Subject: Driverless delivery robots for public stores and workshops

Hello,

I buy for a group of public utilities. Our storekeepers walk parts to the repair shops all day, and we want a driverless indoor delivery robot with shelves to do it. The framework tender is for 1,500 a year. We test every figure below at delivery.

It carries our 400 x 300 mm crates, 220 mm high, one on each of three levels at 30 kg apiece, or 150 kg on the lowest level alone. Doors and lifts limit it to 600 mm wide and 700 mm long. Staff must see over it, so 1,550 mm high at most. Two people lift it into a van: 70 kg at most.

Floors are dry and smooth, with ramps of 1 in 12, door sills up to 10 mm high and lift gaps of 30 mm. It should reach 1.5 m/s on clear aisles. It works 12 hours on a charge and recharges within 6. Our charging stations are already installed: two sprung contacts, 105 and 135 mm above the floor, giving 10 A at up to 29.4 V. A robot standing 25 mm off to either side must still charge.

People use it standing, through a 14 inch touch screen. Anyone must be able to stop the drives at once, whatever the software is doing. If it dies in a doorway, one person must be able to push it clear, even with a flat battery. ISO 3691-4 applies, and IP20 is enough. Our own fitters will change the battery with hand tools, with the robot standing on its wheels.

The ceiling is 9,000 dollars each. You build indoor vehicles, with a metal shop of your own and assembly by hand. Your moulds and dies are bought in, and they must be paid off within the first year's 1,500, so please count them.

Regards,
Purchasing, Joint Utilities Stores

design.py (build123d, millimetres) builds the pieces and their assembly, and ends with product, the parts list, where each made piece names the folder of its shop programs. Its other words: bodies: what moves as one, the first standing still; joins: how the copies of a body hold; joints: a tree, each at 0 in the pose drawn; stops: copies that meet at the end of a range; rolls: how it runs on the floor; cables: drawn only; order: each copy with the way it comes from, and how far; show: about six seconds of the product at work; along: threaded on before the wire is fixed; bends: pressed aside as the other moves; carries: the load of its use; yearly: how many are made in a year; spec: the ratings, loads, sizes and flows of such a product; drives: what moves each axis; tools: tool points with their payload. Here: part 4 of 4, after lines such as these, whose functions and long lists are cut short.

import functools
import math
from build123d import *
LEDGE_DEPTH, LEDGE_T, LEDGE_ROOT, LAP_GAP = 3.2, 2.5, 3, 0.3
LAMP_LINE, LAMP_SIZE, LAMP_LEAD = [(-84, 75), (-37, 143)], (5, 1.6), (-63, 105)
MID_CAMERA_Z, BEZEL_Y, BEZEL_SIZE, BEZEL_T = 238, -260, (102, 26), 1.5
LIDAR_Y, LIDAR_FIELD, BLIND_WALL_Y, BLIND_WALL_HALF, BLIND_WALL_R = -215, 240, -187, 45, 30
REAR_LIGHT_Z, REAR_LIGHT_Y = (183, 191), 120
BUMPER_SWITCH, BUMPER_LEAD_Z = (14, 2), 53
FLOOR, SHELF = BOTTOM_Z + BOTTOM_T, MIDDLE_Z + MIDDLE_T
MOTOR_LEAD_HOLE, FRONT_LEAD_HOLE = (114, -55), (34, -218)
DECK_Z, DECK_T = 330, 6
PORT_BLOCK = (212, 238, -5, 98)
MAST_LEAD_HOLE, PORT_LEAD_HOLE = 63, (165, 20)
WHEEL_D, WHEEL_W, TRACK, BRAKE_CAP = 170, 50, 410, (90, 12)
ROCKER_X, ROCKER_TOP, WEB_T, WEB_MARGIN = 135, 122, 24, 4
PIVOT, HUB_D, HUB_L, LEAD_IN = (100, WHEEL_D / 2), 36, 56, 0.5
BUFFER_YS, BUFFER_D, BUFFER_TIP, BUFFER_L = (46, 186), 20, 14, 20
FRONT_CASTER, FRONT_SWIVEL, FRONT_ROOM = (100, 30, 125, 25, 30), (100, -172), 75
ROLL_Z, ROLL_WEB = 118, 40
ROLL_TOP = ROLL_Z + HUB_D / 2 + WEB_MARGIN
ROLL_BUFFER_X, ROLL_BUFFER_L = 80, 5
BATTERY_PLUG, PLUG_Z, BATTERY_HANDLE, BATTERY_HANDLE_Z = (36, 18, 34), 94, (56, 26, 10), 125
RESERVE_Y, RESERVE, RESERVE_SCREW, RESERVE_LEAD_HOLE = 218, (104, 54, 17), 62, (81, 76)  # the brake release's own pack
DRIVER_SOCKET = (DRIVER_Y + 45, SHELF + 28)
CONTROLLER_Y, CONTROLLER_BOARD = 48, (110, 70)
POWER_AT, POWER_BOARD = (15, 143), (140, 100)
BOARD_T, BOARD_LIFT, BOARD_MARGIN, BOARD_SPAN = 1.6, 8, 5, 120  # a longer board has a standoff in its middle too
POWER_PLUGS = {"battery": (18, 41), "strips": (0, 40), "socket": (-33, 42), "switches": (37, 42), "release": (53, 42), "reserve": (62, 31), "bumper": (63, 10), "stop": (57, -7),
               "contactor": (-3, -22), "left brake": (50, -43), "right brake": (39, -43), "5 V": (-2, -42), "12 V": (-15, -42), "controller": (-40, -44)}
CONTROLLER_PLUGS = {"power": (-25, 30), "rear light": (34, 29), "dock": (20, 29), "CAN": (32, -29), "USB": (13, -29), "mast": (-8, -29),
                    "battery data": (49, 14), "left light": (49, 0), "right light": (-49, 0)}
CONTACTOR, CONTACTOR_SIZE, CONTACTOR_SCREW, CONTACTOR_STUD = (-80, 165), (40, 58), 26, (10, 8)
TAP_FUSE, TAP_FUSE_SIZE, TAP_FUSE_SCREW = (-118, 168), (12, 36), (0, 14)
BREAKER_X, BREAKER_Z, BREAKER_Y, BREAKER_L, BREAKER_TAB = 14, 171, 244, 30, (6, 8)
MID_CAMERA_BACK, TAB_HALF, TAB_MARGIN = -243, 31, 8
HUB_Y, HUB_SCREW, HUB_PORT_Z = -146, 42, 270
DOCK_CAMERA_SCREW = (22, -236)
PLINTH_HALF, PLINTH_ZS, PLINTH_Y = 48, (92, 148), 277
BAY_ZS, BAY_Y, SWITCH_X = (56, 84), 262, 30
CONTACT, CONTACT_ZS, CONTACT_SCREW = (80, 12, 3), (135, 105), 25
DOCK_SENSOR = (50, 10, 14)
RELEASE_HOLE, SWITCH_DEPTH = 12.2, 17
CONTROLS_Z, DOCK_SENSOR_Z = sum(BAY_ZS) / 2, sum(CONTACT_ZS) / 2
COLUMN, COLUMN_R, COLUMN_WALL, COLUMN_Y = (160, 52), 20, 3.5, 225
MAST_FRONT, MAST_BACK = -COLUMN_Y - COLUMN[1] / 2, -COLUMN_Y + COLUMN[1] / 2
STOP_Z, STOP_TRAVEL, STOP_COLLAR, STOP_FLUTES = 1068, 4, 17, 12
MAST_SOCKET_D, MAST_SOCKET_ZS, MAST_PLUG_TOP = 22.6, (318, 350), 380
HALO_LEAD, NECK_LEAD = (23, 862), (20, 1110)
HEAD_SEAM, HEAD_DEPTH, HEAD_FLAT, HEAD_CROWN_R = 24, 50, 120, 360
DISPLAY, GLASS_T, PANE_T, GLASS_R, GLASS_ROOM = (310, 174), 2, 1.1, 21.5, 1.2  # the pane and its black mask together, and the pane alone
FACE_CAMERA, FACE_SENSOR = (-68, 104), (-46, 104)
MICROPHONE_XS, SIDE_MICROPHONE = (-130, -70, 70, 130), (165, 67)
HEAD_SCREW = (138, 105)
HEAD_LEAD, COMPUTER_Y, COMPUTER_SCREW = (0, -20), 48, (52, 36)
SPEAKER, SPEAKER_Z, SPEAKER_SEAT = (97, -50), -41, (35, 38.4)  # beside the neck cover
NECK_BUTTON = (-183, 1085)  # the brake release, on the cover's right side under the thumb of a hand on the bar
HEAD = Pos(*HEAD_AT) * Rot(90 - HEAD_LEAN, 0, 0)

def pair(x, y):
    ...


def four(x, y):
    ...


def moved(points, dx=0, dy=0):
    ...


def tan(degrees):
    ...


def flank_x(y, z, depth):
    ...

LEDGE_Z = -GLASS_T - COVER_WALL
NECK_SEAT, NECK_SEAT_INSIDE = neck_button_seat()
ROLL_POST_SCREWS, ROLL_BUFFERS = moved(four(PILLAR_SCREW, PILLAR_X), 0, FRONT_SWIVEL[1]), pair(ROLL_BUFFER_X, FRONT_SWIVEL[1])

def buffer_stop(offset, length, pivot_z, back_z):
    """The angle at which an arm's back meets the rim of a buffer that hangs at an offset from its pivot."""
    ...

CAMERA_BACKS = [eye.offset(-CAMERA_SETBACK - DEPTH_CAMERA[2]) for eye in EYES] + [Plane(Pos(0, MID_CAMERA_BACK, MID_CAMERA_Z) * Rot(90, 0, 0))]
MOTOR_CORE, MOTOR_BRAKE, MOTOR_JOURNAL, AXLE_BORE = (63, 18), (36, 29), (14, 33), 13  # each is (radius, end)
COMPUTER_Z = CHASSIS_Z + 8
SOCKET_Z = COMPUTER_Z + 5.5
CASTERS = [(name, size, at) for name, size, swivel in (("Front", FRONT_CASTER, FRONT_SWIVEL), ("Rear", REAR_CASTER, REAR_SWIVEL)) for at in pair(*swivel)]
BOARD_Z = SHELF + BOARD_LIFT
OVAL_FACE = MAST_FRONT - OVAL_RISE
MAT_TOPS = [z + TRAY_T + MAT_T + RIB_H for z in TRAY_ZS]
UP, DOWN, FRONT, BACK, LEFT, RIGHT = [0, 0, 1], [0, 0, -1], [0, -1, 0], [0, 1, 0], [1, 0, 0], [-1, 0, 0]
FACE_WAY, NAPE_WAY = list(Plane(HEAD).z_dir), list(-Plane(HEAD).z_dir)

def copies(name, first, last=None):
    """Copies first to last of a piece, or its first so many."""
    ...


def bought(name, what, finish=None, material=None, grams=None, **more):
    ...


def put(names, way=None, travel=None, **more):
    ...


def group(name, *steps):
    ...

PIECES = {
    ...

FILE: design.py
    **bought("Long bundle", "cargo: bundle of long aluminium tubes", "aluminium", "aluminium", prop=True),
    **bought("Loose profile", "cargo: pair of long aluminium tubes", "aluminium", "aluminium", prop=True),
}

JOINS = [
    *[[f"Rocker bush-{k + 1}", f"Rocker arm-{k // 2 + 1}", "press"] for k in range(4)],
    *[[name, "Roll beam-1", "press"] for name in copies("Rocker bush", 5, 6)],
    # Studs, nuts and standoffs in sheet are self-clinching: the sheet flows into an undercut that is not drawn
    *[[f"Tray stud-{k + 1}", f"Tray-{k // 4 + 1}", "press"] for k in range(8)],
    *[[name, "Head chassis-1", "press"] for name in copies("Chassis nut", 4) + copies("Chassis standoff", 4)],
    *[[name, "Sensor bracket-1", "press"] for name in copies("Hub nut", 2)],
    *[[f"Corner guard-{k + 1}", f"Tray-{k // 4 + 1}", "glue"] for k in range(8)],
    ["Battery pad-1", "Battery strap-1", "glue"], ["Dock sensor-1", "Charge panel-1", "glue"],
    *[[name, "Middle plate-1", "glue"] for name in copies("Edge trim", 2)],
    *[[f"Tray mat-{k}", f"Tray-{k}", "glue"] for k in (1, 2)],
    *[[f"Handlebar-{k}", "Handle plate-1", "weld"] for k in (1, 2)],  # MIG flare welds along the tube
    *[[f"Handle plug-{k}", f"Handlebar-{k}", "press"] for k in (1, 2)],  # its ribs are drawn as one band
    *[[f"{name}-1", "Front shell-1", "glue"] for name in ("Bumper", "Bumper switch", "Dock window", "Slot liner")],
    *[[f"{name}-1", "Head front-1", "glue"] for name in ("Display mask", "Face camera", "Fisheye camera", "Microphone array")],
    *[[name, "Head front-1", "glue"] for name in copies("Antenna", 2) + copies("Side microphone", 2)],
    *[[name, "Visor-1", "glue"] for name in copies("Camera window", 2)],
    *[[f"{name}-1", "Rear shell-1", "glue"] for name in ("Left light", "Right light", "Left lamp", "Right lamp", "Rear lamp")],
    # Grommets are soft rubber with a retaining lip, drawn as a tight sleeve
    *[[name, "Middle plate-1", "press"] for name in copies("Wide grommet", 2) + copies("Small grommet", 2)],
    ["Grommet-1", "Deck-1", "press"], ["Grommet-2", "Neck bracket-1", "press"], ["Grommet-3", "Neck bracket-1", "press"],
    ["Camera window-3", "Camera bezel-1", "glue"],
    ["Mast socket-1", "Grommet-1", "press"], ["Mast plug-1", "Mast socket-1", "press"],  # the plug's latch is not drawn
    ["Visor-1", "Ring-1", "glue"], ["Camera bezel-1", "Ring-1", "glue"],
    ["Halo lamp-1", "Mast-1", "glue"], ["Light ring-1", "Mast panel-1", "glue"], ["Speaker-1", "Head back-1", "glue"],
    ["Column cap-1", "Mast-1", "glue"], ["Column cap-2", "Upright-1", "glue"],
    ["Power switch-1", "Charge panel-1", "snap"], ["Stop contacts-1", "Stop switch-1", "snap"],
    *[[name, "Deck-1" if k < 6 else "Tray mat-1", "rests"] for k, name in enumerate(copies("Short bundle", 12))],
    *[[name, "Tray mat-2", "rests"] for name in copies("Long bundle", 4) + ["Loose profile-1"]],
]

# The drives' figures hold at the wheel: 20 N m at 1350 degrees a second is 471 W. The two brakes hold 353 N, twice what 210 kg pull on 5 degrees.
BODIES, JOINTS, STOPS, DRIVES, ROLLING = {"base": ["Bottom plate-1"]}, [], [], [], []
for k, (side, s) in enumerate((("left", 1), ("right", -1)), 1):
    rocker, wheel, swing = f"{side} rocker", f"{side} wheel", [buffer_stop(y - PIVOT[0], BUFFER_L, PIVOT[1], ROCKER_TOP) for y in BUFFER_YS]
    BODIES[rocker] = [f"Rocker arm-{k}", f"Motor stator-{k}", f"Axle cap-{k}", f"Rear caster plate-{k}", *copies("Rocker bush", 2 * k - 1, 2 * k),
                      *copies("Axle screw", 4 * k - 3, 4 * k), *copies("Caster screw", 4 * k + 5, 4 * k + 8)]
    BODIES[wheel] = [f"Motor wheel-{k}"]
    JOINTS += [{"name": f"{side} suspension", "type": "hinge", "on": "base", "moves": rocker, "at": [s * ROCKER_X, *PIVOT], "axis": LEFT, "range": swing, "holds_by": "load"},
               {"name": wheel, "type": "hinge", "on": rocker, "moves": wheel, "at": [s * TRACK / 2, 0, WHEEL_D / 2], "axis": LEFT}]
    STOPS += [{"joint": f"{side} suspension", "at": at, "between": [f"Rocker arm-{k}", f"Bump buffer-{n}"]} for n, at in enumerate(swing, 2 * k - 1)]
    DRIVES.append({"joint": wheel, "by": [f"Motor stator-{k}", f"Motor wheel-{k}"], "rated": 20, "peak": 40, "speed": 1350, "brake": True})
    ROLLING.append([wheel, f"Motor wheel-{k}"])
ROLL_SWING = [buffer_stop(-x, ROLL_BUFFER_L, ROLL_Z, ROLL_TOP) for x, _ in ROLL_BUFFERS]
BODIES["roll beam"] = ["Roll beam-1", *copies("Rocker bush", 5, 6), *copies("Front caster plate", 2), *copies("Caster screw", 8)]
JOINTS.append({"name": "front suspension", "type": "hinge", "on": "base", "moves": "roll beam", "at": [0, FRONT_SWIVEL[1], ROLL_Z], "axis": BACK, "range": ROLL_SWING, "holds_by": "load"})
STOPS += [{"joint": "front suspension", "at": at, "between": ["Roll beam-1", f"Roll buffer-{n}"]} for n, at in enumerate(ROLL_SWING, 1)]
for k, ((end, size, (x, y)), seat) in enumerate(zip(CASTERS, ("roll beam", "roll beam", "left rocker", "right rocker")), 1):
    fork, wheel = (f"{end} caster {part}-{2 - k % 2}" for part in ("fork", "wheel"))
    BODIES[f"fork {k}"], BODIES[f"caster {k}"] = [fork], [wheel]
    JOINTS += [{"name": f"swivel {k}", "type": "hinge", "on": seat, "moves": f"fork {k}", "at": [x, y, size[2]], "axis": UP},
               {"name": f"caster {k}", "type": "hinge", "on": f"fork {k}", "moves": f"caster {k}", "at": [x, y + size[3], size[0] / 2], "axis": LEFT}]
    ROLLING.append([f"caster {k}", wheel])
BODIES["stop button"] = ["Stop button-1"]
JOINTS.append({"name": "stop", "type": "slide", "on": "base", "moves": "stop button", "at": [0, OVAL_FACE, STOP_Z], "axis": BACK, "range": [0, STOP_TRAVEL], "holds_by": ["Stop button-1", "Stop switch-1"]})
STOPS += [{"joint": "stop", "at": at, "between": ["Stop button-1", "Stop switch-1"]} for at in (0, STOP_TRAVEL)]


def caster_unit(end, k):
    first = 4 * k - 3 + 8 * (end == "Rear")
    return [put([f"{end} caster {part}-{k}" for part in ("plate", "fork", "wheel")], DOWN, 30), put(copies("Caster screw", first, first + 3), DOWN, 15)]


def rocker_unit(k):
    ends = [put(f"{name}-{2 * k - 1 + n}", way, 25) for name in ("Shaft pillar", "Shaft screw") for n, way in enumerate((LEFT, RIGHT))]
    return [group(f"rocker {k}", put(f"Rocker arm-{k}"), put(f"Rocker bush-{2 * k - 1}", LEFT, 25), put(f"Rocker bush-{2 * k}", RIGHT, 25), *caster_unit("Rear", k), put(f"Rocker shaft-{k}", LEFT, 70), *ends),
            put(f"@rocker {k}", DOWN, 40), put(copies("Pillar screw", 4 * k - 3, 4 * k), UP, 20)]


def roll_unit():
    ends = [put(f"{name}-{first + n}", way, 25) for name, first in (("Roll post", 1), ("Shaft screw", 5)) for n, way in enumerate((BACK, FRONT))]
    return [group("front axle", put("Roll beam-1"), put("Rocker bush-5", BACK, 25), put("Rocker bush-6", FRONT, 25), *caster_unit("Front", 1), *caster_unit("Front", 2), put("Rocker shaft-3", BACK, 70), *ends),
            put("@front axle", DOWN, 40), put(copies("Pillar screw", 9, 12), UP, 20)]


def motor_unit(k):
    return [put([f"Motor stator-{k}", f"Motor wheel-{k}"], DOWN, 190), put(f"Axle cap-{k}", DOWN, 80), put(copies("Axle screw", 4 * k - 3, 4 * k), DOWN, 70)]


def tray_unit(k):
    guards = [put(f"Corner guard-{4 * k - 3 + n}", [x, y, 0], 40) for n, (x, y) in enumerate(four(1, 1))]
    return [group(f"tray {k}", put(f"Tray-{k}"), put(copies("Tray stud", 4 * k - 3, 4 * k), UP, 20), *guards, put(f"Tray mat-{k}", UP, 30)),
            put(f"@tray {k}", path=[[0, 0, 14], [520, 0, 0]]), put(copies("Tray nut", 4 * k - 3, 4 * k), DOWN, 14)]


ORDER = [
    put("Bottom plate-1"), put(copies("Bed standoff", 4) + ["Reserve battery-1"], UP, 20), put(copies("Reserve screw", 2), UP, 20),
    put(copies("Frame post", 4) + copies("Door post", 2), UP, 20), put(copies("Post screw", 6), DOWN, 20),
    put("Battery bed-1", UP, 110), put(copies("Bed screw", 4), UP, 15),
    group("middle", put("Middle plate-1"), put(copies("Deck post", 4) + copies("Wide grommet", 2) + copies("Edge trim", 2) + copies("Small grommet", 2), UP, 20), put(copies("Post screw", 7, 10), DOWN, 20),
          put(copies("Bump buffer", 4) + copies("Rubber spring", 2) + copies("Roll buffer", 2), DOWN, 10), *roll_unit(), *rocker_unit(1), *rocker_unit(2)),
    put("@middle", UP, 190), put(copies("Post screw", 11, 16), UP, 20), put(copies("Pillar screw", 13, 16), DOWN, 20), *motor_unit(1), *motor_unit(2),
    put(["Contactor-1", "Tap fuse-1", "Breaker bracket-1"], UP, 40), put(copies("Switchgear screw", 5), UP, 12), put(["Breaker-1", "Board breaker-1"], FRONT, 15), put(copies("Breaker nut", 2), BACK, 10),
    put(["Motor driver-1", "Infrared camera-1", *copies("Board standoff", 9), *copies("Sensor standoff", 3)], UP, 40), put(copies("Shelf screw", 4) + copies("Sensor screw", 2), UP, 12),
    put(["Power board-1", "Controller board-1"], UP, 40), put(copies("Board screw", 9), UP, 10),
    put(copies("Skirt", 2), DOWN, 60), put(copies("Skirt screw", 6), DOWN, 10),
    group("rear cover", put("Rear shell-1"), put("Left lamp-1", LEFT, 20), put("Right lamp-1", RIGHT, 20), put("Left light-1", LEFT, 20), put("Right light-1", RIGHT, 20)),
    put("@rear cover", UP, 300), put(copies("Shelf screw", 5, 8), UP, 55), put(copies("Shell screw", 2), DOWN, 22), put("Rear lamp-1", BACK, 170),
    group("front cover", put("Front shell-1"), put(["Bumper switch-1", "Dock window-1"], FRONT, 130), put("Bumper-1", FRONT, 140)),
    put("@front cover", UP, 300), put(copies("Shelf screw", 9, 12), UP, 30), put("Slot liner-1", UP, 160),
    group("sensor ring", put("Ring-1"), put("Camera bezel-1", FRONT, 30), put("Visor-1", UP, 50), put(copies("Camera window", 3), FRONT, 40)),
    put("@sensor ring", UP, 180), put(copies("Cover standoff", 4), UP, 150),
    group("sensors", put("Sensor bracket-1"), put(copies("Hub nut", 2), DOWN, 10), *[put(f"Depth camera-{k}", list(back.z_dir), 20) for k, back in enumerate(CAMERA_BACKS, 1)],
          *[put(copies("Sensor screw", 2 * k + 1, 2 * k + 2), list(-back.z_dir), 10) for k, back in enumerate(CAMERA_BACKS, 1)],
          put("Lidar-1", DOWN, 40), put("USB hub-1", UP, 30), put(copies("Sensor screw", 9, 12), UP, 25)),
    put("@sensors", UP, 160), put(copies("Standoff screw", 3), UP, 12),
    put("Ring cap-1", UP, 50), put("Top cover-1", UP, 40), put(copies("Standoff screw", 4, 7), UP, 12),
    group("deck", put("Deck-1"), put("Grommet-1", UP, 10), put(copies("Column foot", 2), UP, 20), put(copies("Deck beam", 2) + ["Port block-1"], DOWN, 20), put(copies("Beam screw", 8), DOWN, 35), put(copies("Port screw", 3), UP, 12),
          put("Mast socket-1", DOWN, 40)),
    put("@deck", UP, 40), put(copies("Deck screw", 4), UP, 20),
    # The mast's leads are drawn in from its open top, and plugged on the deck before the mast is lowered. The head's two hang out at the neck until the face goes on.
    put("Mast plug-1", UP, 15),
    group("mast", put("Mast-1"), put("Halo lamp-1", FRONT, 10),
          group("oval panel", put("Mast panel-1"), put("Light ring-1", FRONT, 10), put(["Stop switch-1", "Stop button-1"], FRONT, 45), put("Stop nut-1", BACK, 40), put("Stop contacts-1", BACK, 15)),
          put("@oval panel", FRONT, 40), put(copies("Mast panel screw", 6), BACK, 65)),
    put("@mast", UP, 100), put("Upright-1", UP, 100), put(copies("Column cap", 2), UP, 15), put(copies("Column screw", 13) + copies("Blanking screw", 6), FRONT, 20), put(copies("Blanking screw", 7, 9), BACK, 20),
    put(["Tray bracket-1", "Tray bracket-3"], BACK, 20), put(["Tray bracket-2", "Tray bracket-4"], FRONT, 20),
    put(copies("Tray bracket screw", 1, 3) + copies("Tray bracket screw", 7, 9), BACK, 14), put(copies("Tray bracket screw", 4, 6) + copies("Tray bracket screw", 10, 12), FRONT, 14),
    put("Stop rail-1", UP, 20), put(copies("Rail screw", 2), UP, 20),
    *tray_unit(1), *tray_unit(2),
    group("handlebars", put("Handle plate-1"), put(copies("Handlebar", 2), BACK, 20), put("Handle plug-1", RIGHT, 15), put("Handle plug-2", LEFT, 15)),
    put("@handlebars", UP, 170), put(copies("Mast screw", 4), BACK, 25),
    group("head", put("Head back-1"),
          group("chassis", put("Head chassis-1"), put(copies("Chassis nut", 4), FACE_WAY, 10), put(copies("Chassis standoff", 4), NAPE_WAY, 12)),
          put("@chassis", FACE_WAY, 40), put("Neck bracket-1", NAPE_WAY, 20), put(copies("Head mount screw", 4) + ["Grommet-3"], NAPE_WAY, 14),
          put(["Computer-1", "Speaker-1"], FACE_WAY, 30), put(copies("Computer screw", 4), FACE_WAY, 10)),
    put("@head", UP, 120), put(copies("Neck screw", 4) + ["Grommet-2"], BACK, 14),
    group("face", put("Head front-1"), put(["Face camera-1", "Fisheye camera-1", "Microphone array-1", *copies("Side microphone", 2), *copies("Antenna", 2)], NAPE_WAY, 30),
          put(["Display-1", "Display mask-1", "Cover glass-1"], FACE_WAY, 15)),
    put("@face", FACE_WAY, 30), put(copies("Head screw", 4), NAPE_WAY, 30),
    group("neck", put("Neck cover-1"), put("Brake release switch-2", list(NECK_SEAT.z_dir), 25), put("Release nut-2", list(-NECK_SEAT.z_dir), 20)),
    put("@neck", BACK, 100), put(copies("Mast screw", 5, 6), BACK, 40),
    put("Battery-1", BACK, 380), group("strap", put("Battery strap-1"), put("Battery pad-1", FRONT, 10)), put("@strap", BACK, 80), put(copies("Strap screw", 2), BACK, 45),
    group("charging panel", put("Charge panel-1"), put(["Charging socket-1", "Brake release switch-1", "Dock sensor-1", *copies("Charging strip", 2)], BACK, 35), put(copies("Strip screw", 4), BACK, 15),
          put(copies("Strip nut", 4) + ["Socket nut-1", "Release nut-1"], FRONT, 30), put("Power switch-1", BACK, 35)),
    put("@charging panel", BACK, 50), put(copies("Panel screw", 4), BACK, 40),
    put(copies("Short bundle", 12) + copies("Long bundle", 4) + ["Loose profile-1"], path=[[0, 0, 20], [420, 0, 0]]),
]


def cable(d, *corners, finish="black rubber", starts_on="base", place=Location()):
    """A cable along straight runs, bent to 3.3 diameters at each corner. Its start and first bend are fast to starts_on."""
    points = [(place * Pos(*p)).position for p in corners]
    ways = [(b - a).normalized() for a, b in zip(points, points[1:])]
    through = [(points[0], ways[0])]
    for point, before, after in zip(points[1:], ways, ways[1:]):
        reach = 3.3 * d * tan(before.get_angle(after) / 2)
        through += [(point - before * reach, before), (point + after * reach, after)]
    through.append((points[-1], ways[-1]))
    return {"d": d, "finish": finish, "through": [[starts_on if k < 3 else "base", list(at), list(way)] for k, (at, way) in enumerate(through)]}


def down_to(plug, z, pin=0):
    """The last two corners of a cable that comes down from z on a plug of a board."""
    (x, y), = moved([POWER_PLUGS[plug]], *POWER_AT) if plug in POWER_PLUGS else moved([CONTROLLER_PLUGS[plug]], 0, CONTROLLER_Y)
    return [(x + pin, y, z), (x + pin, y, BOARD_Z + BOARD_T)]


def up_from(plug, z, pin=0):
    return down_to(plug, z, pin)[::-1]


def into_hub(x, z_from, z=HUB_PORT_Z):
    """Rises behind the sensor bracket and turns into the back of the USB hub."""
    return [(x, -96, z_from), (x, -96, z), (x, HUB_Y + 13, z)]


def mast_lead(d, start, loop, dx, dy, z, end, run=284):
    """Two cables. The first takes a service loop so that the deck can be raised, and runs over the sensor bracket to the mast's socket; the second rises from its plug to z."""
    x, y = MAST_LEAD_HOLE + dx, dy - COLUMN_Y
    return [cable(d, *start, (*loop, run), (x, -110, run), (x, y, run), (x, y, MAST_SOCKET_ZS[0])), cable(d, (x, y, MAST_PLUG_TOP), (x, y, z), *end)]


def into_head(dx):
    """Out of the back of the mast, up under the neck cover, and through the head's back to the computer."""
    x, z = NECK_LEAD[0] + dx, NECK_LEAD[1]
    inside = [(HEAD * Pos(dx, *p)).position for p in ((HEAD_LEAD[1], -108), (HEAD_LEAD[1], SOCKET_Z), (COMPUTER_Y - 44, SOCKET_Z))]
    return [(x, -COLUMN_Y, z - 24), (x, -COLUMN_Y, z), (x, inside[0].Y, z), (x, inside[0].Y, z + 45), *inside]


def to_neck_button():
    """Out of the back of the mast, under the head's leads, and across the neck cover."""
    (x, z), (y, _) = NECK_LEAD, NECK_BUTTON
    return [(x, -COLUMN_Y + 11, z - 28), (x, -COLUMN_Y + 11, z - 6.5), (x, y, z - 6.5), (0, y, z - 6.5), *(NECK_SEAT.offset(-SWITCH_DEPTH - h).origin for h in (10, 0))]


def motor_cable(d, side, s, in_axle, turn, in_grommet, *onward):
    """Leaves the hollow axle, takes a bow for the rocker's travel, and rises through the middle plate."""
    (y0, dz), (x1, y1), z = in_axle, in_grommet, WHEEL_D / 2
    corners = [(TRACK / 2 - MOTOR_CORE[1], y0, z + dz), (turn, y0, z + dz), (turn, y1, z + dz), (x1, y1, z + 40), (x1, y1, SHELF + 17)]
    return cable(d, *[(s * x, y, z) for x, y, z in corners], *onward, starts_on=f"{side} rocker")


def motor_cables(side, s, brake_way):
    """Phases and sensors to the driver; the brake to the power board."""
    return [motor_cable(8, side, s, (0, -2.4), 81, (114, -62), (s * 68, -62, SHELF + 17)), motor_cable(4.5, side, s, (0, 4.1), 92, (118, -50), (s * 68, -50, SHELF + 17)),
            motor_cable(3, side, s, (-4.3, 2), 97, (108, -44), (s * 100, 20, SHELF + 17), *brake_way, *down_to(f"{side} brake", brake_way[-1][2]))]


def panel_lead(d, corners, plug, z, pin=0, **more):
    """From the charging panel, in a bow that lets the panel swing aside, and up through the right notch."""
    return cable(d, *corners, (*corners[-1][:2], z), *down_to(plug, z, pin), **more)


def battery_lead(d, x, y, z, *onward, **more):
    """From the battery's plug up through the left notch."""
    return cable(d, (x, y, PLUG_Z + BATTERY_PLUG[2]), (x, y, z), *onward, **more)


def camera_cable(s, back):
    start, bend = (back.from_local_coords((-s * 36, 0, h)) for h in (0, -22))
    return cable(3.5, start, bend, (s * 20, -186, HUB_PORT_Z), (s * 20, HUB_Y - 13, HUB_PORT_Z))


def lamp_cable(s, plug):
    y, z = LAMP_LEAD
    corners = [(flank_x(y, z, LEDGE_DEPTH), y, z), (237, y, z), (237, y, 166), (138, y, 166), (138, 48, 166), (90, 48, 188)]
    return cable(2.5, *[(s * x, y, z) for x, y, z in corners], *down_to(plug, 188))

# Wiring
# Each cable is drawn as one round lead, without its cores, ties and board plugs; the motors' leads have in-line plugs at the axle
# Plugs of different duty differ in family or pin count, so that none fits another's socket.
# Rails:
#   25.6 V drive rail, 46 A at rated power and 100 A at peak, in 10 mm2 cores: battery > 50 A breaker > contactor > motor driver. It passes no board.
#   25.6 V board rail: battery > 15 A breaker > power board J1 > 5 A 58 V blade fuse > power switch (J4) > the three converters.
#   12 V, 3 A: head (J8); controller, dock sensor and lights (J9). 5 V, 3 A: USB hub (J7).
#   29.4 V charge, through the 15 A breaker: 10 A from the dock strips (J2) or 7 A from the socket (J3), each behind its diode.
#     While the strips carry voltage and the battery is not yet full, the controller drops contactor and brakes, puts out the lamps and, once the computer has closed down, has the power board switch off J7 and J8.
#   Stop chain, 1.1 A: bumper relay (loop on J12) > first contact of the stop button (J6) > contactor coil (J5) and both brakes (J10, J11).
#     It has 25.6 V for the 0.3 s in which the coils pull in, and holds them from the 15 V converter at a third of the power.
#     Stop button, bumper, a broken lead or a loss of power drops contactor and brakes at once, without the controller (stop category 0). The computer stays on.
#     The second contact lies in the driver's enable line. A charging plug in the socket holds contactor and brakes off.
#     After a bump the controller can bridge the bumper relay, never the stop button, for a pulse of under 2 s. The relay holds the driver's forward limit meanwhile, so the robot can only back off.
#   Precharge: the controller's pull-in switch > 0.14 A self-resetting fuse > 47 ohm > J5 > 1 A fuse at the contactor's stud > drive rail.
#     The controller closes the contactor only after the precharge, gives up after 1 s, and sees a welded contact on the drive rail.
#   Brake release, 0.65 A: board rail or reserve pack (J14) > either button, while it is held (J4 in the rear bay, J13 by the handlebar) > relay that takes both brakes off the stop chain and feeds them.
#     It works with the robot off, the stop button pressed, or the battery flat or out; the reserve is charged with the battery and lasts an hour.
# Power: 51 W ready to move, 83 W at 1 m/s with 3 x 30 kg, so the 1280 Wh last 15 hours.
# Each hub motor: three 4 mm2 phases (8 mm cable, 25 A, 50 A at peak) and Hall sensors with encoder (4.5 mm) to its channel of the driver; brake, 0.3 A (3 mm), to the power board.
# Controller: CAN to the driver, with enable and forward limit (J3), the battery's gauge (J6) and the dock sensor (J10); second stop contact and halo lamp (J5); rear and side lamps (J2, J7, J8);
#   USB to the hub (J4); from the power board (J1) it reads battery, stop chain, bumper, brake release, drive rail, dock strips and charging plug.
# USB hub: lidar, three depth cameras, infrared camera, port block; its uplink runs up the mast to the computer.
# Computer: display, face and fisheye cameras, microphones, speaker, two antennas.
RED, HEAVY, STRIP_END, SWITCH_END = "red rubber", 6.5, PLINTH_Y + CONTACT[2] - 12, BAY_Y - SWITCH_DEPTH
TAB_X, TAB_Y, TAB_IN, TAB_OUT = BREAKER_X + 2, BREAKER_Y - BREAKER_L - BREAKER_TAB[1] / 2, BREAKER_Z + BREAKER_TAB[0], BREAKER_Z - BREAKER_TAB[0]
STUD_IN, STUD_OUT = ((CONTACTOR[0], CONTACTOR[1] + s * CONTACTOR_STUD[0]) for s in (1, -1))
STUD_TOP = SHELF + CONTACTOR_SIZE[1] + CONTACTOR_STUD[1]
CABLES = [
    battery_lead(HEAVY, 46, TAB_Y, TAB_IN, (TAB_X, TAB_Y, TAB_IN), finish=RED),
    cable(HEAVY, (TAB_X - 4, TAB_Y, TAB_IN), (4 - TAB_X, TAB_Y, TAB_IN), finish=RED),
    cable(HEAVY, (-TAB_X, TAB_Y, TAB_OUT), (-38, TAB_Y, TAB_OUT), (-38, TAB_Y, 246), (*STUD_IN, 246), (*STUD_IN, STUD_TOP), finish=RED),
    cable(HEAVY, (*STUD_OUT, STUD_TOP), (*STUD_OUT, 246), (-14, DRIVER_SOCKET[0], 246), (-14, *DRIVER_SOCKET), finish=RED),
    battery_lead(HEAVY, 58, 211, 238, (-3, DRIVER_SOCKET[0], 238), (-3, *DRIVER_SOCKET)),
    cable(3, (BREAKER_X, TAB_Y - 4, TAB_OUT), (BREAKER_X, 196, TAB_OUT), (BREAKER_X, 196, 201), *down_to("battery", 201, -2.5), finish=RED),
    battery_lead(3, 63, 205, 204, *down_to("battery", 204, 2.5)),
    battery_lead(3, 52, 203, 194, (62, 170, 194), (62, 84, 194), *down_to("battery data", 194)),
    cable(4, *up_from("contactor", 200, 1.3), (-20, 128, 200), (CONTACTOR[0] + 14.1, CONTACTOR[1] - 14.1, 200)),
    cable(2.5, (STUD_OUT[0] - 3.5, STUD_OUT[1], STUD_TOP - 4), (*TAP_FUSE, STUD_TOP - 4), (*TAP_FUSE, SHELF + TAP_FUSE_SIZE[1]), finish=RED),
    cable(2.5, (TAP_FUSE[0], TAP_FUSE[1] - TAP_FUSE_SIZE[0] / 2, 166), (TAP_FUSE[0], 141, 166), (-72, 136, 166), (-60, 118, 193), *down_to("contactor", 193, -2.5), finish=RED),
    cable(3, (30, RESERVE_Y - RESERVE[1] / 2, 36), (30, RESERVE_LEAD_HOLE[1], 36), (*RESERVE_LEAD_HOLE, 36), (*RESERVE_LEAD_HOLE, 200), *down_to("reserve", 200)),
    panel_lead(3, [(CONTACT_SCREW, STRIP_END, CONTACT_ZS[0]), (CONTACT_SCREW, 240, CONTACT_ZS[0]), (CONTACT_SCREW, 240, 113), (-49, 204, 113)], "strips", 201, -4.4, finish=RED),
    panel_lead(3, [(CONTACT_SCREW, STRIP_END, CONTACT_ZS[1]), (CONTACT_SCREW, 246, CONTACT_ZS[1]), (-52, 210, 104)], "strips", 214, 1.3),
    panel_lead(5, [(0, BAY_Y - 16, CONTROLS_Z), (0, 226, CONTROLS_Z), (-58, 205, 102)], "socket", 207),
    panel_lead(4, [(-SWITCH_X, SWITCH_END, CONTROLS_Z - 2), (-SWITCH_X, 228, CONTROLS_Z - 2), (-64, 209, 95)], "switches", 226),
    cable(3, *[(x, y, CONTROLS_Z + dz) for x, y, dz in ((-SWITCH_X, SWITCH_END, 2), (-SWITCH_X, 235, 2), (0, 235, 14), (SWITCH_X, 235, 2), (SWITCH_X, SWITCH_END, 2))], finish=RED),
    panel_lead(3, [(0, PLINTH_Y - DOCK_SENSOR[2], DOCK_SENSOR_Z), (0, 248, DOCK_SENSOR_Z), (-59, 214, 108)], "dock", 219),
    *motor_cables("left", 1, [(68, 70, 186)]), *motor_cables("right", -1, [(-75, 40, 196), (-45, 88, 196), (38, 88, 196)]),
    cable(3, *up_from("controller", 190), *down_to("power", 190)),
    cable(3, *up_from("CAN", 196), (32, DRIVER_SOCKET[0], 196), (32, *DRIVER_SOCKET)),
    cable(3, (0, -275.2, BUMPER_LEAD_Z), (0, -232, BUMPER_LEAD_Z), (0, -232, 90), (*FRONT_LEAD_HOLE, 125), (*FRONT_LEAD_HOLE, 167), (45, -190, 167), (72, -115, 166), (72, 30, 166), (91, 70, 166), (91, 112, 166), (91, 132, 192), *down_to("bumper", 192)),
    cable(3, (0, 268.9, sum(REAR_LIGHT_Z) / 2), (0, 250, sum(REAR_LIGHT_Z) / 2), (22, 205, 190), (22, 95, 190), *down_to("rear light", 190)),
    lamp_cable(1, "left light"), lamp_cable(-1, "right light"),
    cable(5, *up_from("5 V", 228), *into_hub(20, 228)),
    cable(4, *up_from("USB", 218), *into_hub(-20, 218)),
    cable(3.5, (12, DOCK_CAMERA_SCREW[1] + 7, 160), (12, -223, 160), (12, -207, 166), (10, -140, 168), (10, -140, 238), *into_hub(10, 238)),
    cable(3.5, (0, LIDAR_Y + 24, 238), (0, -170, 238), (-10, -140, 238), *into_hub(-10, 238)),
    cable(3.5, (36, MID_CAMERA_BACK, MID_CAMERA_Z), (36, -150, MID_CAMERA_Z), *into_hub(30, MID_CAMERA_Z)),
    camera_cable(1, CAMERA_BACKS[0]), camera_cable(-1, CAMERA_BACKS[1]),
    cable(4, (36, HUB_Y, HUB_PORT_Z), (125, HUB_Y, HUB_PORT_Z), (*PORT_LEAD_HOLE, HUB_PORT_Z), (*PORT_LEAD_HOLE, 317), (PORT_BLOCK[0], PORT_LEAD_HOLE[1], 317)),
    *mast_lead(6, up_from("12 V", 280), (-95, -45), 0, 7.5, 900, into_head(4), 292),
    *mast_lead(5, [(-30, HUB_Y + 13, HUB_PORT_Z), (-30, -114, HUB_PORT_Z), (-66, -114, 276)], (-66, -74), -6.5, 3, 900, into_head(-3.5), 280),
    *mast_lead(4, up_from("stop", 270), (-25, -35), 7, 1, STOP_Z + 4, [(9.7, -236, STOP_Z + 4)], 286),
    *mast_lead(3, up_from("release", 280), (-5, -25), 6.5, 7, 980, to_neck_button(), 294),
    *mast_lead(3, up_from("mast", 258, 2.5), (-76, -46), 3, -2, STOP_Z - 4, [(9.7, -236, STOP_Z - 4)]),
    *mast_lead(3, up_from("mast", 258, -2.5), (-90, -52), -2, -2, HALO_LEAD[1], [(HALO_LEAD[0], -COLUMN_Y - 7, HALO_LEAD[1]), (HALO_LEAD[0], MAST_FRONT, HALO_LEAD[1])], 287),
    *[cable(d, *corners, place=HEAD) for d, *corners in (
        (1, (20, 60, -GLASS_T - 5), (20, 60, -15), (20, 97, -15), (20, 97, SOCKET_Z - 1.5), (20, COMPUTER_Y + 42, SOCKET_Z - 1.5)),
        (2, (-50, FACE_CAMERA[1], LEDGE_Z - 5), (-50, FACE_CAMERA[1], SOCKET_Z - 1.5), (-30, FACE_CAMERA[1], SOCKET_Z - 1.5), (-30, COMPUTER_Y + 42, SOCKET_Z - 1.5)),
        (2, (0, 102, -HEAD_SEAM), (0, COMPUTER_Y + 38, -HEAD_SEAM), (0, COMPUTER_Y + 38, COMPUTER_Z + 6)),
        (3, (-30, -HEAD_SCREW[1], LEDGE_Z - 2), (-30, -HEAD_SCREW[1], -20), (-30, -10, SOCKET_Z), (-30, COMPUTER_Y - 44, SOCKET_Z)),
        *[(1, (x, y, LEDGE_Z - 1.5), (x, y, -13), (0.7 * x, -HEAD_SCREW[1], -13), (0.7 * x, -HEAD_SCREW[1], LEDGE_Z - 2)) for x, y in pair(*SIDE_MICROPHONE)],
        (2, (SPEAKER[0] - 12, SPEAKER[1], SPEAKER_Z + 12), (28, SPEAKER[1], SOCKET_Z), (28, COMPUTER_Y - 44, SOCKET_Z)),
        (1.2, (105, HEAD_SCREW[1], LEDGE_Z - 0.6), (105, HEAD_SCREW[1], -19), (56, 60, -19), (56, 60, COMPUTER_Z + 6)),
        (1.2, (-105, HEAD_SCREW[1], LEDGE_Z - 0.6), (-105, HEAD_SCREW[1], -19), (44, 50, -19), (44, 50, COMPUTER_Z + 6)))],
]

SHOW = [
    {"light": True, "seconds": 0.4},
    {"move": {"roll": 800}, "seconds": 2.4},
    {"move": {"roll": 720, **{f"swivel {k}": 180 for k in range(1, 5)}}, "seconds": 0.8},
    {"move": {"roll": 0}, "seconds": 2},
    {"move": {"stop": STOP_TRAVEL}, "seconds": 0.4},
]

product = {
    "name": "Indoor delivery robot with trays",
    "yearly": 1500,
    "pieces": PIECES,
    "bodies": BODIES,
    "joins": JOINS,
    "joints": JOINTS,
    "stops": STOPS,
    "bends": [[f"Rubber spring-{k}", f"Rocker arm-{k}"] for k in (1, 2)],
    "drives": DRIVES,
    "rolls": {"along": FRONT, "wheels": ROLLING},
    "tools": [{"on": name, "at": [0, 0, z], "payload_kg": 30} for name, z in (("Deck-1", DECK_Z), ("Tray-1", MAT_TOPS[0]), ("Tray-2", MAT_TOPS[1]))],
    # 30 kg on each of the three levels, or 150 kg on the deck alone.
    "carries": [{"on": ["Deck-1"], "newtons": 1470}, {"on": ["Tray-1"], "newtons": 295}, {"on": ["Tray-2"], "newtons": 295}],
    "cables": CABLES,
    "order": ORDER,
    "show": SHOW,
    "spec": {"size": [525, None, 1375], "grams": 60000, "volts": 25.6, "watts": 83, "run_hours": 15, "ip": 20},
}
